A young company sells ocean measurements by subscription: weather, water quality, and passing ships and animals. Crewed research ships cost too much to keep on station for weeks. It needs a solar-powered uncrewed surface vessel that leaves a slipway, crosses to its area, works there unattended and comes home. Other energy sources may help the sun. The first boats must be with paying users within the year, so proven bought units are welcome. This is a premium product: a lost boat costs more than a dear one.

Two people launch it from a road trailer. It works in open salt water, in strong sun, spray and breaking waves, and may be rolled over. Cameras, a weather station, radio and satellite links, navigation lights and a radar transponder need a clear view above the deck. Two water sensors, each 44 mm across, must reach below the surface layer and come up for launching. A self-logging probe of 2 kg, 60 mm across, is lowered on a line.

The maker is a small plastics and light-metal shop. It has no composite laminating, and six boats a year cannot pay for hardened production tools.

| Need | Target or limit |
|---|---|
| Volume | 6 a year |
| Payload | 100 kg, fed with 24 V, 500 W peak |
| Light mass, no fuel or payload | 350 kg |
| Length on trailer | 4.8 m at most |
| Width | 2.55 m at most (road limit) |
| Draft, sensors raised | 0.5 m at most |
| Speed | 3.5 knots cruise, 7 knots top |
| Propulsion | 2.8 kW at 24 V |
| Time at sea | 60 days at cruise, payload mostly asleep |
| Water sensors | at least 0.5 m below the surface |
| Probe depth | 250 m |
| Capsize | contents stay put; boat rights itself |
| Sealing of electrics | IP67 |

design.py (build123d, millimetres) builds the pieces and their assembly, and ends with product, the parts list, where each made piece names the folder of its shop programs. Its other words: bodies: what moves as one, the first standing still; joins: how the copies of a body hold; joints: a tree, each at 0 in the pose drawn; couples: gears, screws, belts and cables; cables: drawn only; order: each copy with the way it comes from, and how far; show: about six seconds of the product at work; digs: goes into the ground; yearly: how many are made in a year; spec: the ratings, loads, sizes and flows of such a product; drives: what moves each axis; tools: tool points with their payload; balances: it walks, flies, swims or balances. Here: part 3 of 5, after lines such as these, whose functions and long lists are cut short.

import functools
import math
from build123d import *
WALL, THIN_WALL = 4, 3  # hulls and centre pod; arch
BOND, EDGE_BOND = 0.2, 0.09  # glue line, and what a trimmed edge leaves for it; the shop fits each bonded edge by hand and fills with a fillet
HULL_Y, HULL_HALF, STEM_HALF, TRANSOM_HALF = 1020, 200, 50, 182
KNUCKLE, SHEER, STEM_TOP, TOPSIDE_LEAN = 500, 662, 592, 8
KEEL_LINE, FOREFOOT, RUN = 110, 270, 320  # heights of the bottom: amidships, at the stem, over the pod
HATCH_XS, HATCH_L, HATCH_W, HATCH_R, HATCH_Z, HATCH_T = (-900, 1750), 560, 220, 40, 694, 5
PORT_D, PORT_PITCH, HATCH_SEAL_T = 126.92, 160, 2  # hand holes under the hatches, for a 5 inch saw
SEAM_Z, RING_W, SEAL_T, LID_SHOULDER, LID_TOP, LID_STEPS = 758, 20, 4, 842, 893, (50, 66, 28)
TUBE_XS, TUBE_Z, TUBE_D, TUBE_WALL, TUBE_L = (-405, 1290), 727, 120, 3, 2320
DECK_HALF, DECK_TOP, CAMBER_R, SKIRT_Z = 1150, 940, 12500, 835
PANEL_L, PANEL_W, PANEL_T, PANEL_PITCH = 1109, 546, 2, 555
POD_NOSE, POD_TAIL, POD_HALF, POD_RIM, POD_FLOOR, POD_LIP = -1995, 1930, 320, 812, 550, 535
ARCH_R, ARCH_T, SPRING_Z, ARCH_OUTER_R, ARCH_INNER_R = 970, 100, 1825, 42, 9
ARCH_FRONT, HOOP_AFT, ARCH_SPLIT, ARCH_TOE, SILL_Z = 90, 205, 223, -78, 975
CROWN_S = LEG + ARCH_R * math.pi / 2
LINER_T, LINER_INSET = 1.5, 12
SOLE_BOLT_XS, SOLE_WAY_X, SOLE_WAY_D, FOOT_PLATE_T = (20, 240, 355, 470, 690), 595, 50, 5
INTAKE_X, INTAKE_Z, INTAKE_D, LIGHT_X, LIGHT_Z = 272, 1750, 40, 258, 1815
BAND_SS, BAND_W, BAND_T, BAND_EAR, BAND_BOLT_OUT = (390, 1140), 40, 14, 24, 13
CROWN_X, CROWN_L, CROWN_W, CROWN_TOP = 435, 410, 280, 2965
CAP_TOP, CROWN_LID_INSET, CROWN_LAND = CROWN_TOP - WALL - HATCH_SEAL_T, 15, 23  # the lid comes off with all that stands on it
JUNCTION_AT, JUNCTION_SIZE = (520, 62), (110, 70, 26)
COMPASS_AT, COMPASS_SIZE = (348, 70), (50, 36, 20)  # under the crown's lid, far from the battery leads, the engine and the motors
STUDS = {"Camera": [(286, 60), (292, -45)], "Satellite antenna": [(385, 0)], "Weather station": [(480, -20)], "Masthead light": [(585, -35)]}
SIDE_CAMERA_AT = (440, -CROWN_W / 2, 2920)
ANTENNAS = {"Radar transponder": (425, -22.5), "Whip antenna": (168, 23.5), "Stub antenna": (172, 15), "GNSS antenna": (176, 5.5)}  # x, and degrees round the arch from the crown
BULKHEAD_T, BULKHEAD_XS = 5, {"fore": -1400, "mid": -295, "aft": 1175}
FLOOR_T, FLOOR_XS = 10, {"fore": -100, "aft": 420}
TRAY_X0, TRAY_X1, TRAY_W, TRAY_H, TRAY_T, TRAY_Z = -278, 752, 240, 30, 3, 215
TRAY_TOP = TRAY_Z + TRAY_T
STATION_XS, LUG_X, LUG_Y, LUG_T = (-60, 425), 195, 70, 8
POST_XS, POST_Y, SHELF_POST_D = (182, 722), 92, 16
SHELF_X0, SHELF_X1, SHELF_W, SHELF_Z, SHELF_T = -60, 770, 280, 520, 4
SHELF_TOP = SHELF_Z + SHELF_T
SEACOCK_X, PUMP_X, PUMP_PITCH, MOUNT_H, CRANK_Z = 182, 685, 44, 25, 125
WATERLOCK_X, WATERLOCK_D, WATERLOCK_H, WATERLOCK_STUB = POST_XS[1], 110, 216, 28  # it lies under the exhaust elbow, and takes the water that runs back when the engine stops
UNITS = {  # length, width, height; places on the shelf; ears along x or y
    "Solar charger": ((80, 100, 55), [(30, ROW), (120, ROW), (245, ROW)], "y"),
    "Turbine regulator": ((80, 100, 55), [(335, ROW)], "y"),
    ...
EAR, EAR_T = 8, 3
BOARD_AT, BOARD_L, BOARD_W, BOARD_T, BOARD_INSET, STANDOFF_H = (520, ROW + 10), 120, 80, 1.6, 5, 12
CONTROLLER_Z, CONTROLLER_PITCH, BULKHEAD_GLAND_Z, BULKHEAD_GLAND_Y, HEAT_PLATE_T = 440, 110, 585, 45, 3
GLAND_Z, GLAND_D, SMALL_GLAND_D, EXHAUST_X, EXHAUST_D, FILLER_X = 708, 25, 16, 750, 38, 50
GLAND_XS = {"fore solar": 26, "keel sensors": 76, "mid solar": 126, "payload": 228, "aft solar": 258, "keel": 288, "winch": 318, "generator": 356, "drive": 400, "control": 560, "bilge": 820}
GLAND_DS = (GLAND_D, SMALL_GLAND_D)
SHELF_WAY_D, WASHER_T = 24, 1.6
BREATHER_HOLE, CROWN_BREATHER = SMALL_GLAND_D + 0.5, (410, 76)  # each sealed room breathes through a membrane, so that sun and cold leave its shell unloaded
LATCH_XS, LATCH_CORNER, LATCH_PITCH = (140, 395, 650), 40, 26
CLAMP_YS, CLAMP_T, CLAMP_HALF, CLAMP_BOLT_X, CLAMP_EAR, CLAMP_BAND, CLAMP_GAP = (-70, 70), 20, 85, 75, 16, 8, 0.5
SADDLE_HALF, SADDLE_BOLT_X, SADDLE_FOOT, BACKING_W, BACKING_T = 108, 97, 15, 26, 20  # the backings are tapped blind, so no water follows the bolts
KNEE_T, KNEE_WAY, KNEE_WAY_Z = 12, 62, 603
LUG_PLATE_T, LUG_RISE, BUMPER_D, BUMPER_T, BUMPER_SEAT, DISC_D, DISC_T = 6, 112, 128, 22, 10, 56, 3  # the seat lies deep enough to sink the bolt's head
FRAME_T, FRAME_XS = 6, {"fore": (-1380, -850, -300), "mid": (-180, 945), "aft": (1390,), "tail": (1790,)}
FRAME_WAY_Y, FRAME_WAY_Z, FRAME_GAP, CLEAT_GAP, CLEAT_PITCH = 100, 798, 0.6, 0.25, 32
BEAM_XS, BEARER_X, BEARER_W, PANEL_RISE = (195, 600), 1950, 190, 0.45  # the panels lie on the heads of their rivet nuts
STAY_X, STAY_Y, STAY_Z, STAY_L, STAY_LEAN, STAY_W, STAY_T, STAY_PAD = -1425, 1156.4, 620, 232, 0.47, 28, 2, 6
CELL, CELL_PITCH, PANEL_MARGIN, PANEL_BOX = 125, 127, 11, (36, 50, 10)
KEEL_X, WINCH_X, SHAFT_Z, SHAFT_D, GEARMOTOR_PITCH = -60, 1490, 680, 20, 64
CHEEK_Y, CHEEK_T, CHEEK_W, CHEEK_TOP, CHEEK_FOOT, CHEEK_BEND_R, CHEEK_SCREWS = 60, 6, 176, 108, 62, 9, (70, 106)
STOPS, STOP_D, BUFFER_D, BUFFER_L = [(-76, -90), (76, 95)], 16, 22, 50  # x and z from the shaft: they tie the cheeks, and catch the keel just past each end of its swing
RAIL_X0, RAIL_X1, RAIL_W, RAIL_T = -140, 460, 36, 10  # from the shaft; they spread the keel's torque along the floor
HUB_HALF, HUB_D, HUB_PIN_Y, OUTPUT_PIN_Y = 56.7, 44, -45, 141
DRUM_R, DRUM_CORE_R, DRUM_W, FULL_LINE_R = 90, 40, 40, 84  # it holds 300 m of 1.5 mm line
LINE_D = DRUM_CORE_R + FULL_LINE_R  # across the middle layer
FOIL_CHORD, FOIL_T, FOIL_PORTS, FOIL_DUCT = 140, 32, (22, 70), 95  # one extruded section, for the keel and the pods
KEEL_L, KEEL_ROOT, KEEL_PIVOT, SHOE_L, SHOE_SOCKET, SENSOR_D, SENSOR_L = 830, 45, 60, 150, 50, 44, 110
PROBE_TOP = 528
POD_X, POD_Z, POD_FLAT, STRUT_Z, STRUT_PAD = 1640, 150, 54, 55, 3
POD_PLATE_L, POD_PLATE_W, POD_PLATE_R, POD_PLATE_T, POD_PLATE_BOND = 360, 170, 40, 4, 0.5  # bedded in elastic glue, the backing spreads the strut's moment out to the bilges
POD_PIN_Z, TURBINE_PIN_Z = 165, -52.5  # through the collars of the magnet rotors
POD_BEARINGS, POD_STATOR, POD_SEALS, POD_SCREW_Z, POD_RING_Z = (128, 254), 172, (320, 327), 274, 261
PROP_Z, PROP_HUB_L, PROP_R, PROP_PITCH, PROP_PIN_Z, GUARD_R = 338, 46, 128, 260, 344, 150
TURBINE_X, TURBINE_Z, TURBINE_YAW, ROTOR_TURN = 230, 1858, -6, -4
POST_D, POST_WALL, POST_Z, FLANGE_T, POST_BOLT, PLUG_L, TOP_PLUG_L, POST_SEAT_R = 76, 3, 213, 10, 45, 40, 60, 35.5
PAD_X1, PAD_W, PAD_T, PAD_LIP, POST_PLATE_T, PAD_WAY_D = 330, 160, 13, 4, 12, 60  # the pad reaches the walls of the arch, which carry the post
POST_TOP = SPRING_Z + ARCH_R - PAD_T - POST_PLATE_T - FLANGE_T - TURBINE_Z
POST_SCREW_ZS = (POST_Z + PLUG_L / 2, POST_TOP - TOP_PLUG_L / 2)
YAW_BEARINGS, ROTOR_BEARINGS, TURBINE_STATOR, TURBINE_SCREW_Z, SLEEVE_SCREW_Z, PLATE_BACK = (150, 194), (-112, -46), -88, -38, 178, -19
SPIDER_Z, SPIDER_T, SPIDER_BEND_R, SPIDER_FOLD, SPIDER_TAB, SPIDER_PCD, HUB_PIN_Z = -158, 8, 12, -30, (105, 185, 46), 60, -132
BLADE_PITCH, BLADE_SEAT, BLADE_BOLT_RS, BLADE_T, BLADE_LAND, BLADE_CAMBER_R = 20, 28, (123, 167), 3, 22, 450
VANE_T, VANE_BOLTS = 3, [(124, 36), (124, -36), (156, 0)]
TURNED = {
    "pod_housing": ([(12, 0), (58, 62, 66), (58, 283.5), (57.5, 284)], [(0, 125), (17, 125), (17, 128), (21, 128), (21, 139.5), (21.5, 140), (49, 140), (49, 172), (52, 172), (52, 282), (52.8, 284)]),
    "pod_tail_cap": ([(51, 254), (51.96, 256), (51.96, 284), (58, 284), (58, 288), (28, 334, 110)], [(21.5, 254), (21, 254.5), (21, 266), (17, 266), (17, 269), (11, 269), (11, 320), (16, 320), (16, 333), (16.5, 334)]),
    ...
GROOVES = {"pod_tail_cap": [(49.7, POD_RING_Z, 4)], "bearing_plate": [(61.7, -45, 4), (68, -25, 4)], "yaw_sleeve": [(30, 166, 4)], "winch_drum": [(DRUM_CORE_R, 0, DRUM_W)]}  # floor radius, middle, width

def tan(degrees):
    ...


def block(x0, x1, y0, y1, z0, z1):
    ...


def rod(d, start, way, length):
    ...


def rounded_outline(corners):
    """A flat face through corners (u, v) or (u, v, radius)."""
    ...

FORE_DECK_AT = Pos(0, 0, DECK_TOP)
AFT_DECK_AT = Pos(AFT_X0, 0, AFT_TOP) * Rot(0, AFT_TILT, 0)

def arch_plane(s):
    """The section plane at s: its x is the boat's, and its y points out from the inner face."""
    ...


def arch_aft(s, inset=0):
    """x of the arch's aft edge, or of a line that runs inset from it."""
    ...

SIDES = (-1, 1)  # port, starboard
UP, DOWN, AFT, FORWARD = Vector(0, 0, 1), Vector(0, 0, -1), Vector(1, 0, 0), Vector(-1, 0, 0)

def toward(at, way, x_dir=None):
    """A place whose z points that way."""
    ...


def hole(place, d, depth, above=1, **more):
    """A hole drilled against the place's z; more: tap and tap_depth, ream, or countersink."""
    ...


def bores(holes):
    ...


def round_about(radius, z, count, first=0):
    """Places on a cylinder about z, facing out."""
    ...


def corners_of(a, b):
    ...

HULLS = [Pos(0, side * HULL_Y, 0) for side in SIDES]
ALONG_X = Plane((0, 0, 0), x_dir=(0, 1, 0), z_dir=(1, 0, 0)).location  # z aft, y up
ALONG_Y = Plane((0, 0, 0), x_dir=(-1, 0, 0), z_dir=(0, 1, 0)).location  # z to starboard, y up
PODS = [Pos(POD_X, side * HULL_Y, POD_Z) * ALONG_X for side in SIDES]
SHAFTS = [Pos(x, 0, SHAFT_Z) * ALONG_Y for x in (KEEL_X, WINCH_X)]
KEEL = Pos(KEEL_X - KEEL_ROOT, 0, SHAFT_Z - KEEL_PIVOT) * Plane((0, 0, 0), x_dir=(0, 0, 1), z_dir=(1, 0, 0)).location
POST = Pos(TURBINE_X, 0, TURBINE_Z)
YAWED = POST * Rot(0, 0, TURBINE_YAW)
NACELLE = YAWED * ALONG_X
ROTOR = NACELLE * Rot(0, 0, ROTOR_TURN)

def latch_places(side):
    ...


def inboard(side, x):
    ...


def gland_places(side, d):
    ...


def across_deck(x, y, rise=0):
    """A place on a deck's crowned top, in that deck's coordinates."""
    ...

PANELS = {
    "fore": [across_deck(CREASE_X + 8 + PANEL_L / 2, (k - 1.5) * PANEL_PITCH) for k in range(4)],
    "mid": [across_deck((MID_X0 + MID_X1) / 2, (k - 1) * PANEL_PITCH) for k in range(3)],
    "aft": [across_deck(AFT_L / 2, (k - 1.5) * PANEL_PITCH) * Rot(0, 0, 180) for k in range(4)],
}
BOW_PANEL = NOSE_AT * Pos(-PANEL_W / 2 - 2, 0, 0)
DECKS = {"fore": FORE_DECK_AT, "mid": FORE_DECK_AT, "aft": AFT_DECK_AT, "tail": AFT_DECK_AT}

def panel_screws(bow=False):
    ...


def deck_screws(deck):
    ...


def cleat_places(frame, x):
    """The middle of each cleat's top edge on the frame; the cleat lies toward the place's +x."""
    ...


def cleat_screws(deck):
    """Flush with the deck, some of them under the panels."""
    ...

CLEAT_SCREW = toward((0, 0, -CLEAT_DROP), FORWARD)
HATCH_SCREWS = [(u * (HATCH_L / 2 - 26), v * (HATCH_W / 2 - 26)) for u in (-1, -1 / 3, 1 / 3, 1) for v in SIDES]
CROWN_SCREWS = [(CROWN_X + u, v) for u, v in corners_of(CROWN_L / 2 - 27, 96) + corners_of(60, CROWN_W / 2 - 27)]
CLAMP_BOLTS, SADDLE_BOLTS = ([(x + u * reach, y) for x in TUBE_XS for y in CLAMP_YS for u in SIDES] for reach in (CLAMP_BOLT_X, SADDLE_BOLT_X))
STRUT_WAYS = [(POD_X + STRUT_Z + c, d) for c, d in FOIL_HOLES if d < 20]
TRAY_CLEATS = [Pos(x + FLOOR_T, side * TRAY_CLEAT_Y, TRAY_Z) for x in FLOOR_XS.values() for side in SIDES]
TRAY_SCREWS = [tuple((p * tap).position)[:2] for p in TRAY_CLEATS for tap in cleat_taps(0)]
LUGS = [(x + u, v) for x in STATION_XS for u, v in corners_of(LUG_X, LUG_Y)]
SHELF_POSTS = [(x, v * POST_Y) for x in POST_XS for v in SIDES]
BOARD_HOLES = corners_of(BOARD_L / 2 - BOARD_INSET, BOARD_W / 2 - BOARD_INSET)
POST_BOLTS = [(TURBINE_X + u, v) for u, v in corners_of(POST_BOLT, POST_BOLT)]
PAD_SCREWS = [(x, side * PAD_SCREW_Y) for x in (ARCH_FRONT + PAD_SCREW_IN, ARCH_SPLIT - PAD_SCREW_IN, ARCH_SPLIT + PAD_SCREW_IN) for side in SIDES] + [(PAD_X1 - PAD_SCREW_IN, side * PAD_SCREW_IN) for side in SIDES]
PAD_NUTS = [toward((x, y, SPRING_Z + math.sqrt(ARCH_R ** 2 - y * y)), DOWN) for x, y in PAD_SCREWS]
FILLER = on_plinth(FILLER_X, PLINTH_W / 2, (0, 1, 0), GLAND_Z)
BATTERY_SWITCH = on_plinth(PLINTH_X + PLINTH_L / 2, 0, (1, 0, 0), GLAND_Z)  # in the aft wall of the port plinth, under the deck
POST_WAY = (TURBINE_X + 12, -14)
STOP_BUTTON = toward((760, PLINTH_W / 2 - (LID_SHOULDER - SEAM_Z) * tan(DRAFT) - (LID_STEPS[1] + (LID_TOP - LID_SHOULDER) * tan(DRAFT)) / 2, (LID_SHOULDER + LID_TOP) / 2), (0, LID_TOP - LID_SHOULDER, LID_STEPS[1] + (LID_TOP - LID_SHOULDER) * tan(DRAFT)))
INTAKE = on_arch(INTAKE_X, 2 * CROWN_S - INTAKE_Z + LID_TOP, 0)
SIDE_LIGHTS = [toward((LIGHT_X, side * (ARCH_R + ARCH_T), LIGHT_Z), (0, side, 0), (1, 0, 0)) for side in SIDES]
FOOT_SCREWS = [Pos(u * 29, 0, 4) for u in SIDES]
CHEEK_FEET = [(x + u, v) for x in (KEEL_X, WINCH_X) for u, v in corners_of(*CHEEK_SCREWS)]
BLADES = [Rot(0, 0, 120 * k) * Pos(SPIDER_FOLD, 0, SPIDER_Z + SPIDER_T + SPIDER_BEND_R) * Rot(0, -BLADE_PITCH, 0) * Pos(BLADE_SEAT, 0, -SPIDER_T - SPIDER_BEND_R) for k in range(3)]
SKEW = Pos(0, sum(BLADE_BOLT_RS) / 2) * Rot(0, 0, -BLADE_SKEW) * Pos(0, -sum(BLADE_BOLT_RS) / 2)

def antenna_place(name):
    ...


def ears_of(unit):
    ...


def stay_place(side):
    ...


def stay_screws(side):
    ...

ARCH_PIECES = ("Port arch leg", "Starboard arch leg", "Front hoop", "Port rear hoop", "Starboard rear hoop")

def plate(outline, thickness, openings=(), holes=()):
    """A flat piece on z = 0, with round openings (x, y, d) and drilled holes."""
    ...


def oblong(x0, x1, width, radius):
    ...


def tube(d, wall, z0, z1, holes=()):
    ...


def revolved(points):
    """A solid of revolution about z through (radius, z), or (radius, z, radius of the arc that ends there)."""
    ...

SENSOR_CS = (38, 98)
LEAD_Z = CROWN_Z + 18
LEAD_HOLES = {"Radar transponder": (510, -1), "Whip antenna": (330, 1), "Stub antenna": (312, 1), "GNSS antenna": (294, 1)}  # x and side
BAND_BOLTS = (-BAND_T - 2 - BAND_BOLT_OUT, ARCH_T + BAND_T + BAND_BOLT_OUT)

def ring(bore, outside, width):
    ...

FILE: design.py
def make_arch_socket():
    return revolved([(0, -30), (20, -30), (20, -4), (31, -4), (31, 0), (SOLE_WAY_D / 2 - 0.3, 0), (SOLE_WAY_D / 2 - 0.3, 8), (0, 8)])


def make_arch_plug():
    return revolved([(0, -70), (14, -70), (24, -50), (24, -12), (20, -12), (20, -30), (0, -30)])


def make_intake_coupling():
    return revolved([(10, -26), (15, -26), (15, -4), (31, -4), (31, 0), (SOLE_WAY_D / 2 - 0.3, 0), (SOLE_WAY_D / 2 - 0.3, 8), (15, 8), (15, 36), (10, 36)])


def grommet(hole_d, cable_d):
    return revolved([(cable_d / 2, -2), (hole_d / 2 + 2, -2), (hole_d / 2 + 2, 0), (hole_d / 2 + 0.1, 0), (hole_d / 2 + 0.1, 4.5), (cable_d / 2, 4.5)])


# ---------------------------------------------------------------- bought units
def compound_unit(solids, cutters=()):
    with BuildPart() as unit:
        for solid in solids:
            add(solid)
        for cutter in cutters:
            add(cutter, mode=Mode.SUBTRACT)
    return unit.part


def case(length, width, z0, z1, radius=6):
    return Solid.extrude(Pos(0, 0, z0) * oblong(-length / 2, length / 2, width, radius), (0, 0, z1 - z0))


def solar_panel(bow=False):
    """Thirty-two cells on a backing sheet, bent to the deck's camber, with the junction box on top."""
    turn = Rot(0, 0, -90 * bow)
    skin = lambda rise: rod(2 * (CAMBER_R + rise), (-1000, 0, -CAMBER_R), AFT, 2000)
    cells = [turn * block(u - CELL / 2, u + CELL / 2, v - CELL / 2, v + CELL / 2, -40, 10) for u in ((k - 3.6) * CELL_PITCH for k in range(8)) for v in ((k - 1.5) * CELL_PITCH for k in range(4))]
    with BuildPart() as panel:
        add(turn * case(PANEL_L, PANEL_W, -40, 10, 10))
        add(skin(PANEL_T), mode=Mode.INTERSECT)
        add(Compound(cells).cut(skin(PANEL_T - 0.5)), mode=Mode.SUBTRACT)
        add((panel_box(bow) * case(*PANEL_BOX[:2], 0.8, PANEL_BOX[2])))
        add(skin(PANEL_RISE), mode=Mode.SUBTRACT)
        add(bores([hole(p, 4.8, 4) for p in panel_screws(bow)]), mode=Mode.SUBTRACT)
    return panel.part


def panel_box(bow=False):
    reach = PANEL_L / 2 - 6 - PANEL_BOX[0] / 2
    return across_deck(0, -reach) * Rot(0, 0, -90) if bow else across_deck(reach, 0)


def make_latch():
    """Base, lever and bail of an over-centre latch, with y up the wall from the seam."""
    bail = [rod(4, (u * 17, -24, 8), (0, 1, 0), 38) for u in SIDES] + [rod(4.2, (-19.5, 14.1, 8), AFT, 39), rod(5, (-19.5, -14, 8), AFT, 39)]
    lever = Solid.extrude(Plane.YZ.offset(-13) * rounded_outline([(-50, 2), (-6, 2), (-6, 12, 3), (-38, 15, 8), (-50, 9)]), (26, 0, 0))
    return compound_unit([block(-20, 20, -46, -7, 0, 2.5), lever, *bail], [rod(6.6, (0, -LATCH_PITCH, -1), UP, 5), rod(12, (0, -LATCH_PITCH, 2.5), UP, 20)])


def make_latch_keeper():
    return compound_unit([block(-13, 13, 7, 37, 0, 2.5), block(-13, 13, 7, 12, 0, 13), block(-13, 13, 7, 16, 10.5, 13)], [rod(6.6, (0, LATCH_PITCH, -1), UP, 5)])


def footed(body, *more):
    """A unit on two feet, for either station of the tray."""
    feet = [block(u * LUG_X - 18, u * LUG_X + 18, -LUG_Y - 20, LUG_Y + 20, 0, LUG_T) for u in SIDES]
    return compound_unit([*feet, body, *more], [rod(6.6, (u, v, -1), UP, LUG_T + 2) for u, v in corners_of(LUG_X, LUG_Y)])


BATTERY_POSTS, BATTERY_POST_Z = (130, 90), 190


def make_battery():
    return footed(case(364, 190, 4, 264, 12), case(368, 194, 236, 270, 12), *[rod(24, (x, -90, BATTERY_POST_Z), (0, -1, 0), 12) for x in BATTERY_POSTS])


TANK_TOP = 380


def make_fuel_tank():
    body, neck = case(364, 224, 4, TANK_TOP, 30), Vector(FILLER_X - STATION_XS[0], 0, GLAND_Z - TRAY_TOP - 6)
    tank = footed(body.fillet(20, body.edges().group_by(Axis.Z)[-1]), rod(48, (neck.X, 0, TANK_TOP - 2), UP, neck.Z - TANK_TOP + 26), rod(38, neck, (0, 1, 0), 55), rod(44, (120, -50, TANK_TOP - 2), UP, 42), rod(26, (146, 60, TANK_TOP - 2), UP, 30))
    return tank.cut(case(352, 212, 10, TANK_TOP - 22, 24))  # filler neck, pick-up with filter, rollover vent


def crank_body(grow=0):
    """Crankshaft, flywheel and overhung magnet rotor, along z."""
    steps = [(65, -168, -120), (15, -120, -98), (100, -98, -58), (15, -58, 10), (55, 10, 70), (15, 70, 105)]
    play = lambda r: grow if r > 15 else min(grow, 0.04)
    return compound_unit([rod(2 * (r + play(r)), (0, 0, a - play(r)), UP, b - a + 2 * play(r)) for r, a, b in steps])


def make_generator():
    axis = Pos(0, 0, CRANK_Z) * ALONG_X
    fins = [Pos(40, 0, 0) * case(130, 130, z, z + 5, 30) for z in range(222, 330, 14)]
    parts = [
        case(2 * LUG_X + 36, 2 * LUG_Y + 40, 0, LUG_T, 12), Pos(36, 0, 0) * case(170, 180, 4, 212, 24), rod(96, (40, 0, 200), UP, 140), *fins, Pos(40, 0, 0) * case(120, 110, 334, 400, 20),
        axis * revolved([(0, -178), (88, -178), (96, -170), (96, -110), (116, -110), (116, -48), (0, -48)]),
        rod(70, (-104, 70, 250), AFT, 100), Pos(-100, -30, 0) * case(80, 70, 210, 290, 10), rod(60, (-170, 40, 235), AFT, 62), rod(64, (95, 0, 350), AFT, 60), rod(70, (40, 0, 395), UP, 20),
    ]  # base, crankcase, cylinder, head, flywheel and stator housing, starter, rectifier, seawater pump, exhaust elbow, air filter
    vents = [axis * block(-40, 40, v - 3, v + 3, -180, -168.5) for v in range(-42, 43, 14)]
    return compound_unit(parts, [axis * crank_body(1), *vents, *[rod(6.6, (u, v, -1), UP, LUG_T + 2) for u, v in corners_of(LUG_X, LUG_Y)]])


def make_engine_mount():
    return revolved([(0, -9), (3, -9), (3, 0), (18, 0), (18, 3), (15, 8), (15, MOUNT_H - 8), (18, MOUNT_H - 3), (18, MOUNT_H), (3, MOUNT_H), (3, MOUNT_H - 10), (0, MOUNT_H - 10)])


def make_waterlock():
    feet = [rod(20, (0, side * POST_Y, 0), UP, 20) for side in SIDES]
    stubs = [rod(24, (u * WATERLOCK_STUB, 0, WATERLOCK_H - 32), UP, 32) for u in SIDES]
    return compound_unit([rod(WATERLOCK_D, (0, 0, 6), UP, WATERLOCK_H - 36), case(30, 2 * POST_Y + 30, 6, 22), *feet, *stubs], [rod(6, (0, side * POST_Y, 0), UP, 16) for side in SIDES])


def make_bilge_pump():
    return compound_unit([case(90, 64, -22, 0, 10), rod(56, (-48, 0, -44), AFT, 96), rod(18, (40, 0, -44), AFT, 26)], [rod(6, (u * PUMP_PITCH / 2, 0, 0), DOWN, 12) for u in SIDES])


def make_seacock():
    return revolved([(8, 86), (8, 60), (GLAND_D / 2, 58), (GLAND_D / 2, 0), (24, 0), (22, -4), (6, -4), (6, 86)])


def make_depth_sounder():
    return revolved([(0, -22), (20, -22), (26, -16), (26, 0), (GLAND_D / 2, 0), (GLAND_D / 2, 50), (0, 50)])


def shelf_unit(name):
    (length, width, height), spots, along = UNITS[name]
    foot = case(length + 4 * EAR * (along == "x"), width + 4 * EAR * (along == "y"), 0, EAR_T, 5)
    fins = [block(x - 1.5, x + 1.5, -width / 2, width / 2, height - 14, height + 1) for x in (-32, -25, -18, 18, 25, 32)] * ("charger" in name or "regulator" in name)
    body = rod(length, (0, 0, 0), UP, height) if name == "Contactor" else case(length - 2, width - 2, 1, height)
    return compound_unit([foot, body], fins + [rod(4.5, (u, v, -1), UP, 6) for u, v in ears_of(name)])


def make_supervisor_board():
    return plate(Face.make_rect(BOARD_L, BOARD_W), BOARD_T, [(u, v, 3.2) for u, v in BOARD_HOLES])


def make_motor_controller():
    fins = [block(u - 2, u + 2, 28, 60, 14, 50) for u in range(-60, 61, 12)]
    return compound_unit([case(150, 110, 0, 45, 8)], fins + [rod(6, (u * CONTROLLER_PITCH / 2, 0, 0), UP, 12) for u in SIDES])


def make_gearmotor():
    """Worm box and motor on the cheek's outer face; z is the output's axis."""
    z0 = CHEEK_Y + CHEEK_T
    box = Pos(0, 12, 0) * case(96, 120, z0, z0 + 65, 14)
    return compound_unit([box, rod(60, (-44, 40, z0 + 33), FORWARD, 130), rod(46, (-170, 40, z0 + 33), FORWARD, 26)], [rod(35.1, (0, 0, z0 - 1), UP, 70), *[rod(6, (u, v, z0), UP, 14) for u, v in corners_of(GEARMOTOR_PITCH / 2, GEARMOTOR_PITCH / 2)]])


def make_gearmotor_output():
    z0 = CHEEK_Y + CHEEK_T
    return revolved([(10, z0 + 1), (17.5, z0 + 1), (17.5, z0 + 65.2), (21, z0 + 65.2), (21, 150), (10, 150)]).cut(rod(6, (-25, 0, OUTPUT_PIN_Y), AFT, 50))


def make_probe():
    return revolved([(0, 0), (5, 0), (5, -16), (24, -44), (24, -210), (30, -216), (30, -270), (12, -296), (0, -296)])


def make_keel_sensor():
    return revolved([(0, 0), (SENSOR_D / 2, 0), (SENSOR_D / 2, SENSOR_L - 30), (14, SENSOR_L - 26), (14, SENSOR_L - 14), (0, SENSOR_L - 14)])


def stator(bore, outside, length, turns, terminal=False):
    coils = revolved([(bore / 2 + 1.5, -turns), (outside / 2 - 7, -turns), (outside / 2 - 4.5, 0), (outside / 2 - 4.5, length), (outside / 2 - 7, length + turns), (bore / 2 + 1.5, length + turns)])
    return compound_unit([ring(bore, outside, length), coils] + [block(-12, 12, 24, 38, -30, -turns + 1)] * terminal)


def magnet_rotor(outside, length, pin_z):
    """It is bonded on its shaft, and pinned through a collar."""
    collar = tube(40, 10, min(2 * pin_z, 0), max(2 * pin_z - length, length))
    return compound_unit([ring(25.05, outside, length), collar], [rod(25.05, (0, 0, -20), UP, 120), rod(6, (-25, 0, pin_z), AFT, 50)])


def make_anode():
    return revolved([(6, 0), (17, 0), (17, 10), (6, 34, 40), (0, 34), (0, 20), (6, 20)])


def make_slip_ring():
    return revolved([(0, 100), (18, 100), (18, 130), (9.05, 130), (9.05, 106), (0, 106)])


def make_slip_ring_core():
    return revolved([(0, 106.2), (9, 106.2), (9, 131), (5.95, 131), (5.95, 146), (4.5, 146), (4.5, 130), (0, 130)])


def stud(length=16):
    return rod(16, (0, 0, 0), DOWN, length)


def make_camera():
    body = case(42, 52, 22, 66, 8)
    return compound_unit([stud(), rod(30, (0, 0, 0), UP, 6), rod(16, (0, 0, 0), UP, 24), body, rod(30, (0, 0, 46), FORWARD, 30)])


def make_side_camera():
    return compound_unit([stud(), revolved([(0, 0), (25, 0), (25, 22), (12, 40, 20), (0, 40)])])


def make_satellite_antenna():
    return compound_unit([stud(), revolved([(0, 0), (42, 0), (42, 20), (28, 34, 16), (0, 34)])])


def make_weather_station():
    head = [(0, 0), (22, 0), (22, 14), (14, 20), (14, 205), (22, 215), (36, 235), (36, 278), (10, 280), (10, 296), (36, 298), (36, 316), (26, 326, 12), (0, 326)]
    return compound_unit([stud(), revolved(head), *[rod(5, (u, v, 276), UP, 24) for u, v in corners_of(21, 21)]])


def make_masthead_light():
    return compound_unit([stud(), revolved([(0, 0), (28, 0), (28, 22), (24, 24), (24, 52), (28, 54), (26, 64), (0, 66)])])


def antenna(name, profile):
    """A foot that lies on the arch, a ratchet knuckle, and the antenna upright on it."""
    upright = Pos(0, 0, 22) * Rot(ANTENNAS[name][1], 0, 0)
    return compound_unit([case(74, 56, 0, 4, 14), block(-12, 12, -9, 9, 2, 22), rod(26, (-14, 0, 22), AFT, 28), upright * revolved([(0, 0), *profile, (0, profile[-1][1])])], [rod(5.5, (p.position.X, 0, -1), UP, 6) for p in FOOT_SCREWS])


def make_side_light():
    return compound_unit([rod(12, (0, 0, 0), DOWN, 14), case(66, 52, 0, 8, 20), revolved([(0, 0), (23, 0), (23, 22), (10, 36, 15), (0, 36)])])


def make_air_intake():
    return revolved([(15, -22), (INTAKE_D / 2, -22), (INTAKE_D / 2, 0), (30, 0), (28, 7), (15, 7)])


SWITCH_DEPTH, SWITCH_STUD = 60, 14


def make_battery_switch():
    """Its body and studs lie inside the wall, and its key stands outside."""
    studs = [rod(12, (u * SWITCH_STUD, 0, -SWITCH_DEPTH), UP, 18) for u in SIDES]
    return compound_unit([revolved([(0, 16 - SWITCH_DEPTH), (28, 16 - SWITCH_DEPTH), (28, -WALL), (11, -WALL), (11, 12), (0, 12)]), block(-10, 10, -3, 3, 10, 36), *studs])


def make_stop_button():
    return revolved([(0, -42), (11, -42), (11, 0), (16, 0), (16, 10), (10, 12), (10, 18), (20, 19), (20, 26), (8, 31, 20), (0, 31)])


# ---------------------------------------------------------------- where every copy goes
def within(outer, inner):
    return [a * b for a in outer for b in inner]


def lifted(places, z):
    return [p * Pos(0, 0, z) for p in places]


def each_hull(places_of):
    return [hull * p for hull, side in zip(HULLS, SIDES) for p in places_of(side)]


def standing(x):
    """For a plate drawn in y and z, with its fore face at x."""
    return Pos(x, 0, 0) * ALONG_X


PORT, STARBOARD = HULLS
HERE = [Location()]
TUBE_ENDS = [toward((x, side * TUBE_L / 2, TUBE_Z), (0, side, 0), (-side, 0, 0)) for x in TUBE_XS for side in SIDES]
CLAMPS = within(HULLS, [Pos(x, y - CLAMP_T / 2, TUBE_Z) * ALONG_Y for x in TUBE_XS for y in CLAMP_YS])
LATCHES = each_hull(latch_places)
BULKHEAD_GLANDS = {d: toward((BULKHEAD_XS["aft"] + BULKHEAD_T, v * BULKHEAD_GLAND_Y, BULKHEAD_GLAND_Z), AFT) for v, d in zip(SIDES, GLAND_DS)}
CONTROLLER = Pos(BULKHEAD_XS["aft"] + BULKHEAD_T, 0, CONTROLLER_Z) * ALONG_X
STRUT = Plane((POD_X + STRUT_Z, 0, POD_Z + POD_FLAT)).location
SOLE_BOLTS = within(HULLS, [toward((x, 0, LID_TOP), DOWN) for x in SOLE_BOLT_XS])
SOLE_WAY = Pos(SOLE_WAY_X, 0, LID_TOP - WALL - FOOT_PLATE_T)
BANDS = [arch_plane(2 * CROWN_S - s).location * Pos((ARCH_FRONT + HOOP_AFT) / 2, 0, 0) for s in BAND_SS]
CLEATS = {frame: [p for x in FRAME_XS[frame] for p in cleat_places(frame, x)] for frame in FRAME_XS}
CROWN_STUDS = [Pos(x, y, CROWN_TOP) for spots in STUDS.values() for x, y in spots] + [toward(SIDE_CAMERA_AT, (0, -1, 0))]
SHELF_UNITS = {unit: [PORT * Pos(x, y, SHELF_TOP) for x, y in spots] for unit, (size, spots, along) in UNITS.items()}
GENERATOR = STARBOARD * Pos(STATION_XS[1], 0, TRAY_TOP + MOUNT_H)
BOARD = PORT * Pos(*BOARD_AT, SHELF_TOP + STANDOFF_H)
BAY_BOX = STARBOARD * toward((BULKHEAD_XS["aft"], 0, 510), FORWARD, (0, 1, 0))
MAST_BOX = toward((*JUNCTION_AT, CROWN_TOP - WALL), DOWN, (1, 0, 0))
COMPASS = toward((*COMPASS_AT, CROWN_TOP - WALL), DOWN, (1, 0, 0))
PAYLOAD_BOX = toward((FRAME_XS["fore"][1] + FRAME_T, -FRAME_WAY_Y, 862), AFT, (0, 1, 0))
FLIP = Rot(180, 0, 0)
BREATHERS = [  # seat and wall: in the hatches, the fore and mid bulkheads, and the crown's lid
    *[(hull * Pos(x, 0, HATCH_Z + HATCH_SEAL_T + HATCH_T), HATCH_T) for hull in HULLS for x in HATCH_XS],
    *[(hull * toward((BULKHEAD_XS[which], 0, BULKHEAD_GLAND_Z), FORWARD), BULKHEAD_T) for hull in HULLS for which in ("fore", "mid")], (Pos(*CROWN_BREATHER, CROWN_TOP), WALL),
]
STOP_BARS = [Pos(KEEL_X + x, 0, SHAFT_Z + z) * ALONG_Y for x, z in STOPS]
LINE_AT = Vector(WINCH_X + LINE_D / 2, 0, POD_FLOOR)
SEAM_BELOW, SEAM_ABOVE = SEAM_Z - SEAL_T / 2 - WALL, SEAM_Z + SEAL_T / 2


def washered(name, seats):
    return {f"{name} washer": seats, f"{name} screw": lifted(seats, WASHER_T)}


def glands(d, nuts=False):
    """The glands of one size, or their nuts: in the plinths, then in the two aft bulkheads."""
    seats = [(p, WALL) for p in each_hull(lambda side: gland_places(side, d))] + [(hull * BULKHEAD_GLANDS[d], BULKHEAD_T) for hull in HULLS]
    return [p * Pos(0, 0, -wall) * FLIP if nuts else p for p, wall in seats]


def cross_pin(z, length):
    return toward((-length / 2, 0, z), AFT)


PLACES = {
    "Hull bottom": HULLS, "Port hull top": [PORT], "Starboard hull top": [STARBOARD], "Bow cap": HULLS, "Port lid": [PORT], "Starboard lid": [STARBOARD],
    **{f"{which.title()} bulkhead": within(HULLS, [standing(x)]) for which, x in BULKHEAD_XS.items()},
    **{f"{which.title()} floor": within(HULLS, [standing(x)]) for which, x in FLOOR_XS.items()},
    **{f"{which} knee": within(HULLS, [standing(x - KNEE_T / 2)]) for which, x in zip(("Fore", "Aft"), TUBE_XS)},
    "Coaming ring": lifted(HULLS, SEAM_BELOW) + lifted(HULLS, SEAM_ABOVE),
    "Lid gasket": lifted(HULLS, SEAM_Z - SEAL_T / 2),
    "Hatch": within(HULLS, [Pos(x, 0, HATCH_Z + HATCH_SEAL_T) for x in HATCH_XS]),
    "Hatch gasket": within(HULLS, [Pos(x, 0, HATCH_Z - 0.5) for x in HATCH_XS]),
    "Hatch rivet nut": within(HULLS, [Pos(x + u, v, HATCH_Z) for x in HATCH_XS for u, v in HATCH_SCREWS]),
    "Hatch screw": within(HULLS, [Pos(x + u, v, HATCH_Z + HATCH_SEAL_T + HATCH_T) for x in HATCH_XS for u, v in HATCH_SCREWS]),
    "Breather": [p for p, wall in BREATHERS], "Breather nut": [p * Pos(0, 0, -wall) * FLIP for p, wall in BREATHERS],
    "Latch": LATCHES, "Latch keeper": LATCHES,
    "Latch rivet nut": [p * Pos(0, v * LATCH_PITCH, 0) for v in SIDES for p in LATCHES],
    "Latch screw": [p * Pos(0, v * LATCH_PITCH, 2.5) for v in SIDES for p in LATCHES],
    "Cable gland": glands(GLAND_D), "Small gland": glands(SMALL_GLAND_D), "Small gland nut": glands(SMALL_GLAND_D, True),
    "Gland nut": glands(GLAND_D, True) + lifted(within(HULLS, [Pos(SEACOCK_X, 0, KEEL_LINE)]) + [Pos(LINE_AT)], WALL),
    "Exhaust outlet": [STARBOARD * inboard(1, EXHAUST_X)], "Fuel filler": [STARBOARD * FILLER],
    "Depth sounder": [PORT * Pos(SEACOCK_X, 0, KEEL_LINE)], "Seacock": [STARBOARD * Pos(SEACOCK_X, 0, KEEL_LINE)],
    "Tray": lifted(HULLS, TRAY_Z), "Tray cleat": within(HULLS, TRAY_CLEATS), "Tray screw": within(HULLS, [Pos(x, y, TRAY_TOP) for x, y in TRAY_SCREWS]),
    **washered("Floor", within(HULLS, [p * CLEAT_SCREW * Pos(0, 0, FLOOR_T) for p in TRAY_CLEATS])),
    "Clinch nut": within(HULLS, [toward((x, y, TRAY_Z), DOWN) for x, y in LUGS]),
    "Bilge pump": within(HULLS, [Pos(PUMP_X, 0, TRAY_Z)]),
    "Pump screw": within(HULLS, [Pos(PUMP_X + u * PUMP_PITCH / 2, 0, TRAY_TOP) for u in SIDES]),
    "Battery": [PORT * Pos(x, 0, TRAY_TOP) for x in STATION_XS],
    "Fuel tank": [STARBOARD * Pos(STATION_XS[0], 0, TRAY_TOP)],
    "Engine mount": [STARBOARD * Pos(x, y, TRAY_TOP) for x, y in LUGS[4:]],
    "Waterlock": [STARBOARD * Pos(WATERLOCK_X, 0, TRAY_TOP)], "Waterlock screw": [STARBOARD * toward((WATERLOCK_X, side * POST_Y, TRAY_Z), DOWN) for side in SIDES],
    "Generator": [GENERATOR], "Generator crank": [GENERATOR * Pos(0, 0, CRANK_Z) * ALONG_X],
    "Foot screw": within(HULLS, [Pos(x, y, TRAY_TOP + LUG_T) for x, y in LUGS])[:12] + [GENERATOR * Pos(u, v, LUG_T) for u, v in corners_of(LUG_X, LUG_Y)],
    "Shelf post": [PORT * Pos(x, y, TRAY_TOP) for x, y in SHELF_POSTS],
    "Shelf screw": [PORT * toward((x, y, z), way) for z, way in ((TRAY_Z, DOWN), (SHELF_TOP, UP)) for x, y in SHELF_POSTS],
    "Shelf": [PORT * Pos(0, 0, SHELF_Z)], "Shelf grommet": [PORT * Pos(SEACOCK_X, 0, SHELF_TOP) * FLIP],
    **SHELF_UNITS,
    "Unit screw": [p * Pos(u, v, EAR_T) for unit in UNITS for p in SHELF_UNITS[unit] for u, v in ears_of(unit)],
    "Board standoff": [BOARD * Pos(u, v, -STANDOFF_H) for u, v in BOARD_HOLES], "Supervisor board": [BOARD],

    "Board screw": [BOARD * Pos(u, v, BOARD_T) for u, v in BOARD_HOLES],
    "Heat plate": within(HULLS, [CONTROLLER]), "Motor controller": lifted(within(HULLS, [CONTROLLER]), HEAT_PLATE_T),
    **washered("Controller", within(HULLS, [CONTROLLER * Pos(u * CONTROLLER_PITCH / 2, 0, -BULKHEAD_T) * FLIP for u in SIDES])),
    "Junction box": [BAY_BOX, MAST_BOX, PAYLOAD_BOX], "Heading sensor": [COMPASS],
    "Stop button": [STARBOARD * STOP_BUTTON], "Stop button nut": [STARBOARD * STOP_BUTTON * Pos(0, 0, -WALL) * FLIP],
    "Battery switch": [PORT * BATTERY_SWITCH], "Battery switch nut": [PORT * BATTERY_SWITCH],
    # pods
    "Pod housing": PODS, "Pod tail cap": PODS, "Propeller shaft": PODS, "Propeller guard": PODS, "Port propeller": PODS[:1], "Starboard propeller": PODS[1:],
    "Pod stator": lifted(PODS, POD_STATOR), "Pod rotor": lifted(PODS, POD_STATOR), "Pod O ring": lifted(PODS, POD_RING_Z),
    "Pod bearing outer ring": [p * Pos(0, 0, z) for p in PODS for z in POD_BEARINGS], "Pod bearing inner ring": [p * Pos(0, 0, z) for p in PODS for z in POD_BEARINGS],
    "Shaft seal": [p * Pos(0, 0, z) for p in PODS for z in POD_SEALS] + [NACELLE * Pos(0, 0, TURNED["stator_housing"][0][0][1])],
    "Pod screw": within(PODS, round_about(63, POD_SCREW_Z, 4, 45)),
    "Rotor pin": within(PODS, [cross_pin(POD_PIN_Z, 40)]) + [ROTOR * cross_pin(TURBINE_PIN_Z, 40)],
    "Drive pin": within(PODS, [cross_pin(PROP_PIN_Z, 32)]),
    "Shaft washer": lifted(PODS, PROP_Z + PROP_HUB_L) + [ROTOR * Pos(0, 0, SPIDER_Z) * FLIP],
    "Propeller nut": lifted(PODS, PROP_Z + PROP_HUB_L + 2.5), "Anode": lifted(PODS, PROP_Z + PROP_HUB_L + 2.5 + 14.4),
    "Pod strut": within(HULLS, [STRUT]),
    "Strut gasket": within(HULLS, [Pos(POD_X + STRUT_Z, 0, RUN - STRUT_PAD + 0.25)]),
    "Pod backing": lifted(HULLS, RUN + WALL + POD_PLATE_BOND), "Backing grommet": within(HULLS, [toward((STRUT_WAYS[-1][0], 0, RUN + WALL + POD_PLATE_BOND + POD_PLATE_T), DOWN)]),
    "Strut bolt": within(HULLS, [Pos(POD_X + STRUT_Z + c, 0, RUN + WALL + POD_PLATE_BOND + POD_PLATE_T) for c in FOIL_PORTS]),
    # cross structure
    "Cross tube": [Pos(x, 0, TUBE_Z) * ALONG_Y for x in TUBE_XS],
    "Clamp saddle": CLAMPS, "Clamp cap": CLAMPS,
    "Clamp backing": within(HULLS, [Pos(x, y, SHEER - WALL - BACKING_T) for x in TUBE_XS for y in CLAMP_YS]),
    "Clamp bolt": within(HULLS, [Pos(x, y, TUBE_Z + CLAMP_EAR) for x, y in CLAMP_BOLTS]),
    "Saddle bolt": within(HULLS, [Pos(x, y, SHEER + SADDLE_FOOT) for x, y in SADDLE_BOLTS]),
    "Tube plug": lifted(TUBE_ENDS, -3), "Lifting lug": TUBE_ENDS, "Tube bumper": lifted(TUBE_ENDS, LUG_PLATE_T),
    "Bumper disc": lifted(TUBE_ENDS, LUG_PLATE_T + BUMPER_SEAT), "Bumper bolt": lifted(TUBE_ENDS, LUG_PLATE_T + BUMPER_SEAT + DISC_T),
    "Centre pod": HERE,
    **{f"{frame.title()} frame": [standing(x) for x in xs] for frame, xs in FRAME_XS.items()},
    "Fore deck": [FORE_DECK_AT], "Mid deck": [FORE_DECK_AT], "Aft deck": [AFT_DECK_AT],
    "Deck cleat": CLEATS["fore"] + CLEATS["mid"], "Aft deck cleat": CLEATS["aft"] + CLEATS["tail"],
    "Deck screw": [p for deck in PANELS for p in cleat_screws(deck)],
    "Deck beam": [standing(x) for x in BEAM_XS], "Deck bearer": [Pos(BEARER_X + FRAME_T, 0, 0) * Rot(0, 0, 180) * ALONG_X, standing(BEARER_X)],
    **washered("Cleat", [p * CLEAT_SCREW * Pos(0, 0, FRAME_T) for frame in CLEATS for p in CLEATS[frame]]),
    "Solar panel": [DECKS[deck] * p for deck in PANELS for p in PANELS[deck]], "Bow solar panel": [FORE_DECK_AT * BOW_PANEL],
    "Panel screw": [DECKS[deck] * p for deck in PANELS for p in deck_screws(deck)],
    "Panel rivet nut": [DECKS[deck] * p * Pos(0, 0, -PANEL_T) for deck in PANELS for p in deck_screws(deck)],
    "Deck stay": [stay_place(side) for side in SIDES],
    **{name: [p * Pos(0, 0, -STAY_T - STAY_PAD) for side in SIDES for p in stay_screws(side)] for name in ("Stay rivet nut", "Stay pad")},
    "Stay screw": [p for side in SIDES for p in stay_screws(side)],
    # keel and winch
    "Shaft cheek": [Pos(x, 0, SHAFT_Z) * Rot(0, 0, turn) for x in (KEEL_X, WINCH_X) for turn in (0, 180)],
    "Shaft bush": within(SHAFTS, [turn * Pos(0, 0, CHEEK_Y) for turn in (Location(), FLIP)]),
    "Keel rail": [Pos(KEEL_X, side * CHEEK_SCREWS[1], POD_FLOOR - BOND / 2 - RAIL_T) for side in SIDES],
    "Rail screw": [toward((x, y, POD_FLOOR - BOND / 2 - RAIL_T), DOWN) for x, y in CHEEK_FEET[:4]], **washered("Cheek", [toward((x, y, POD_FLOOR), DOWN) for x, y in CHEEK_FEET[4:]]),
    "Stop bar": STOP_BARS, "Stop buffer": lifted(STOP_BARS, -BUFFER_L / 2), "Stop screw": [p * turn * Pos(0, 0, CHEEK_Y + CHEEK_T) for turn in (Location(), FLIP) for p in STOP_BARS],
    "Keel motor": SHAFTS[:1], "Keel motor output": SHAFTS[:1], "Winch motor": SHAFTS[1:], "Winch motor output": SHAFTS[1:], "Drive shaft": SHAFTS,
    "Gearmotor screw": within(SHAFTS, [Pos(u, v, CHEEK_Y) * FLIP for u, v in corners_of(GEARMOTOR_PITCH / 2, GEARMOTOR_PITCH / 2)]),
    "Cross pin": within(SHAFTS, [cross_pin(z, 40) for z in (HUB_PIN_Y, OUTPUT_PIN_Y)]) + [ROTOR * cross_pin(HUB_PIN_Z, 40)],
    "Keel hub": SHAFTS[:1], "Keel foil": [KEEL], "Keel shoe": [KEEL],
    "CTD sensor": [KEEL * Pos(SENSOR_CS[1], 0, KEEL_L - SHOE_SOCKET + SHOE_L - 70)], "Fluorometer": [KEEL * Pos(SENSOR_CS[0], 0, KEEL_L - SHOE_SOCKET + SHOE_L - 70)],
    "Fairlead": [toward(LINE_AT, DOWN)], "Winch drum": SHAFTS[1:], "Winch line": lifted(SHAFTS[1:], 0.5 - DRUM_W / 2), "Profiling probe": [Pos(LINE_AT.X, 0, PROBE_TOP)],
    # arch
    **{piece: HERE for piece in ARCH_PIECES}, "Port liner": HERE, "Starboard liner": HERE, "Crown cap": HERE,
    "Crown gasket": [Pos(0, 0, CAP_TOP - 0.5)], "Crown lid": [Pos(0, 0, CROWN_TOP - WALL)], "Lead grommet": [toward((x, side * CROWN_W / 2, LEAD_Z), (0, -side, 0)) for x, side in LEAD_HOLES.values()],
    "Crown rivet nut": [Pos(x, y, CAP_TOP) for x, y in CROWN_SCREWS], "Crown screw": [Pos(x, y, CROWN_TOP) for x, y in CROWN_SCREWS],
    "Foot plate": lifted(HULLS, LID_TOP - WALL - FOOT_PLATE_T), "Arch socket": [PORT * SOLE_WAY], "Arch plug": [PORT * SOLE_WAY], "Intake coupling": [STARBOARD * SOLE_WAY],
    "Arch rivet nut": SOLE_BOLTS,
    "Sole bolt": lifted(SOLE_BOLTS, WALL + FOOT_PLATE_T),
    "Band half": within(BANDS, [Location(), Rot(0, 180, 0)]),
    "Band screw": within(BANDS, [toward((-13, y, 0), FORWARD) for y in BAND_BOLTS]), "Band nut": within(BANDS, [toward((13, y, 0), AFT) for y in BAND_BOLTS]),
    "Port side light": SIDE_LIGHTS[:1], "Starboard side light": SIDE_LIGHTS[1:], "Air intake": lifted([INTAKE], BOND + LINER_T),
    **{name: [Pos(x, y, CROWN_TOP) for x, y in spots] for name, spots in STUDS.items()}, "Side camera": CROWN_STUDS[-1:],
    "Stud nut": [p * Pos(0, 0, -WALL) * FLIP for p in CROWN_STUDS],
    **{name: [antenna_place(name)] for name in ANTENNAS},
    "Antenna rivet nut": [antenna_place(name) * Pos(s.position.X, 0, 0) for name in ANTENNAS for s in FOOT_SCREWS],
    "Antenna screw": [antenna_place(name) * s for name in ANTENNAS for s in FOOT_SCREWS],
    # wind turbine
    "Post pad": [Pos(0, 0, SPRING_Z + ARCH_R - PAD_T)], "Post plate": [Pos(0, 0, TURBINE_Z + POST_TOP + FLANGE_T)], "Post grommet": [Pos(*POST_WAY, SPRING_Z + ARCH_R - 0.2)],
    "Pad rivet nut": PAD_NUTS, "Pad screw": [toward((x, y, TURBINE_Z + POST_TOP + FLANGE_T), DOWN) for x, y in PAD_SCREWS],
    "Post flange": lifted([POST], POST_TOP), "Turbine post": [POST], "Yaw spindle": [POST], "Yaw spacer": [POST], "Slip ring core": [POST],
    "Post bolt": [toward((x, y, TURBINE_Z + POST_TOP), DOWN) for x, y in POST_BOLTS],
    "Post screw": [POST * p for z in POST_SCREW_ZS for p in round_about(POST_D / 2, z, 3)],
    "Yaw bearing outer ring": [POST * Pos(0, 0, z) for z in YAW_BEARINGS], "Yaw bearing inner ring": [POST * Pos(0, 0, z) for z in YAW_BEARINGS],
    "Yaw washer": lifted([POST], YAW_BEARINGS[0] - 3), "Yaw nut": [POST * Pos(0, 0, YAW_BEARINGS[0] - 3) * FLIP],
    "Yaw sleeve": [YAWED], "Slip ring": [YAWED], "Nacelle": [YAWED], "Stator housing": [NACELLE], "Bearing plate": [NACELLE],
    "Nacelle screw": within([NACELLE], round_about(75, TURBINE_SCREW_Z, 4, 45)), "Neck screw": within([YAWED], round_about(38, SLEEVE_SCREW_Z, 3)),
    "Turbine stator": lifted([NACELLE], TURBINE_STATOR), "Turbine magnet rotor": lifted([ROTOR], TURBINE_STATOR), "Rectifier": lifted([NACELLE], PLATE_BACK),
    **{f"{name} O ring": lifted([NACELLE], groove[1]) for name, groove in zip(("Stator", "Nacelle"), GROOVES["bearing_plate"])}, "Neck O ring": lifted([YAWED], GROOVES["yaw_sleeve"][0][1]), "Yaw seal": lifted([YAWED], YAW_BEARINGS[1] + 12),
    "Rotor bearing outer ring": [NACELLE * Pos(0, 0, z) for z in ROTOR_BEARINGS], "Rotor bearing inner ring": [NACELLE * Pos(0, 0, z) for z in ROTOR_BEARINGS],
    "Rotor shaft": [ROTOR], "Rotor hub": [ROTOR], "Rotor spider": [ROTOR], "Rotor blade": within([ROTOR], within(BLADES, [SKEW.inverse()])),
    "Spider screw": [ROTOR * Rot(0, 0, 120 * k) * toward((0, SPIDER_PCD / 2, SPIDER_Z), DOWN) for k in range(3)],
    "Rotor nut": [ROTOR * Pos(0, 0, SPIDER_Z - 2.5) * FLIP],
    "Blade bolt": within([ROTOR], within(BLADES, [Pos(0, r, -BLADE_T) * FLIP for r in BLADE_BOLT_RS])),
    "Blade nut": within([ROTOR], within(BLADES, [Pos(0, r, SPIDER_T) for r in BLADE_BOLT_RS])),
    "Tail vane": [YAWED * Plane.XZ.offset(-VANE_T / 2).location],
    "Vane screw": [YAWED * toward((x, -16, z), (0, -1, 0)) for x, z in VANE_BOLTS], "Vane nut": [YAWED * toward((x, 16, z), (0, 1, 0)) for x, z in VANE_BOLTS],
}


def copies(name, piece):
    return [place * piece for place in PLACES[name]]


def cable(d, *corners, finish="black rubber", body="frame"):
    """A cable along straight runs between corners, each rounded to about five diameters or as far as the runs allow."""
    points = [c.position if isinstance(c, Location) else Vector(c) for c in corners]
    runs = [b - a for a, b in zip(points, points[1:])]
    reach = [0] + [4.5 * d * tan(a.get_angle(b) / 2) + d for a, b in zip(runs, runs[1:])] + [0]
    share = [min(1, 0.97 * run.length / (a + b or 1)) for run, a, b in zip(runs, reach, reach[1:])]
    through = [(points[0], runs[0])]
    for k in range(1, len(runs)):
        t = reach[k] * min(share[k - 1], share[k])
        through += [(points[k] - runs[k - 1].normalized() * t, runs[k - 1]), (points[k] + runs[k].normalized() * t, runs[k])]
    through.append((points[-1], runs[-1]))
    return {"d": d, "finish": finish, "through": [[body, [round(v, 1) for v in p], [round(v, 4) for v in way.normalized()]] for p, way in through]}


def port(x, y, z):
    return Vector(x, y - HULL_Y, z)


def starboard(x, y, z):
    return Vector(x, y + HULL_Y, z)


def top_of(unit, u=0, v=0, k=0):
    return (SHELF_UNITS[unit][k] * Pos(u, v, UNITS[unit][0][2])).position


def on_board(u, v):
    return (BOARD * Pos(u, v, BOARD_T)).position


def over(d, a, b, z, **more):
    """A lead that rises from one terminal, runs level, and drops on the other."""
    return cable(d, a, (a.X, a.Y, z), (b.X, b.Y, z), b, **more)


def gland(name, side, out):
    """A point on that gland's axis, so far outside the wall."""
    return (HULLS[side > 0] * inboard(side, GLAND_XS[name]) * Pos(0, 0, out)).position


def into_port(name, end):
    """Through a gland of the port plinth and down to a terminal."""
    inside = gland(name, -1, end.Y - gland(name, -1, 0).Y)
    return [gland(name, -1, 90), inside, Vector(inside.X, inside.Y, end.Z)]


def over_rim(name, side):
    return Vector(GLAND_XS[name], side * (POD_HALF + 100), POD_RIM + 20)


def across(name, end):
    """From a terminal in the port hull, over the centre pod, to the starboard gland."""
    return [*into_port(name, end)[::-1], over_rim(name, -1), over_rim(name, 1), gland(name, 1, 90)]


def into_pod(name, y):
    """From the fuse block over the centre pod's rim, to the ways in its frames."""
    x = GLAND_XS[name]
    return [*into_port(name, top_of("Fuse block", 0, 14))[::-1], over_rim(name, -1), (x, 40 - POD_HALF, POD_RIM + 20), (x, -190, FRAME_WAY_Z), (x, y, FRAME_WAY_Z)]


def in_arch(side, depth, s0, s1):
    """Points inside the rear hoop, from s0 down to s1."""
    count = round((s0 - s1) / 150)
    spots = [s0 + (s1 - s0) * k / count for k in range(count + 1)]
    return [arch_plane(s if side < 0 else 2 * CROWN_S - s).from_local_coords((arch_aft(s, 54), depth)) for s in spots]


CONTROLLER_FACE = BULKHEAD_XS["aft"] + BULKHEAD_T + HEAT_PLATE_T + 45


def to_controller(at, v, z):
    x = BULKHEAD_XS["aft"]
    return [at(x - 110, v * BULKHEAD_GLAND_Y, BULKHEAD_GLAND_Z), at(x + 140, v * BULKHEAD_GLAND_Y, BULKHEAD_GLAND_Z), at(x + 140, v * BULKHEAD_GLAND_Y, z), at(CONTROLLER_FACE, v * BULKHEAD_GLAND_Y, z)]


def panel_lead(deck, k, u, v, rise=6):
    """A point beside a panel's junction box: u aft and v to starboard of its middle."""
    box = (PANELS[deck][k] * panel_box()).position
    return DECKS[deck] * across_deck(box.X + u, CAMBER_R * math.asin(box.Y / CAMBER_R) + v, rise)


def jumper(deck, k, loop=0):
    half = PANEL_BOX[1] / 2
    hump = [(half + 25, 6), (half + 45, loop), (half + 150, loop), (half + 170, 6)] if loop else [(PANEL_PITCH / 3, 6)]
    return cable(5, *[panel_lead(deck, k + 1, 0, -v, rise) for v, rise in [(half, 6), *hump, (2 * PANEL_PITCH / 3, 6), (PANEL_PITCH - half, 6)]])


def string_lead(deck, name, way, gap_x, y, charger):
    """From a deck's port panel down the gap between two decks, to its charger."""
    turn = panel_lead(deck, 0, way * 42, 0).position
    edge = Vector(gap_x, y, turn.Z + 30)
    return cable(5, panel_lead(deck, 0, way * PANEL_BOX[0] / 2, 0), turn, (turn.X, (turn.Y + y) / 2, edge.Z), edge + UP * 12, (gap_x, y, GLAND_Z + 10), (GLAND_XS[name], y, GLAND_Z + 10), *into_port(name, top_of("Solar charger", 0, 20, charger))[1:])


def mast_box(u, v):
    return Vector(JUNCTION_AT[0] + u, JUNCTION_AT[1] + v, CROWN_TOP - WALL - JUNCTION_SIZE[2])


def antenna_lead(name, k):
    x, side = LEAD_HOLES[name]
    foot, end = antenna_place(name), mast_box(-45, 24 - 16 * k)
    turn = (foot * Pos(36, 0, 22)).position
    clear = [(turn.X, side * (CROWN_W / 2 + 40), LEAD_Z)] * (abs(turn.Y) < CROWN_W / 2)
    return cable(4, foot * Pos(14, 0, 22), turn, *clear, (x, side * (CROWN_W / 2 + 40), LEAD_Z), (x, side * (CROWN_W / 2 - 30), LEAD_Z), (end.X, end.Y, LEAD_Z), end)


def bay_box(v, w):
    return (BAY_BOX * Pos(v, w, JUNCTION_SIZE[2])).position


def from_bay_box(v, w, *more):
    return bay_box(v, w), bay_box(v, w) + FORWARD * 60, *more


def pump_lead(at, side):
    return at(PUMP_X + 48, side * 18, TRAY_Z - 44), at(790, side * 18, TRAY_Z - 44), at(790, side * 60, 300)


def bight(d, v, end, x):
    """From the arch's plug to a terminal, with slack forward to x, so that the arch lifts far enough to be unplugged."""
    z = SEAM_Z - 10
    return cable(d, PORT * SOLE_WAY * Pos(0, v, -70), port(SOLE_WAY_X, v, z), port(x, v, z), (x, end.Y, z), (end.X, end.Y, z), end)


def battery_lead(x, y, z, *more, **finish):
    """From a battery's post, up the outboard side of the shelf."""
    post_z = TRAY_TOP + BATTERY_POST_Z
    return cable(10, port(x, -102, post_z), port(x, y, post_z), port(x, y, z), *more, **finish)


def switch_stud(u, out=0):
    return PORT * BATTERY_SWITCH * Pos(u * SWITCH_STUD, 0, -SWITCH_DEPTH - out)


def with_ends(run, before=(), after=()):
    """A cable with more points, on other bodies."""
    return {**run, "through": [*before, *run["through"], *after]}


RED, HOSE = "red rubber", "#3c4048 rubber"
BOARD_PLUGS = {"supply": (-38, -30), "coil": (-12, -30), "computer": (14, -30), "starboard": (40, -30), "pump": (38, 30), "port drive": (12, 30), "lights": (-14, 30)}
plug = lambda name: on_board(*BOARD_PLUGS[name])
DUCT_Z, ELBOW_Z = SHAFT_Z - KEEL_PIVOT + FOIL_DUCT, TRAY_TOP + MOUNT_H + 350
CABLES = [
    *[battery_lead(x + BATTERY_POSTS[0], -156, z, port(730, -156, z), switch_stud(-1, 60), switch_stud(-1), finish=RED) for x, z in zip(STATION_XS, (715, 700))],
    *[battery_lead(x + BATTERY_POSTS[1], -153, 660, (end := top_of("Fuse block", way * 66, -34)) + UP * (660 - end.Z), end) for x, way in zip(STATION_XS, SIDES)],
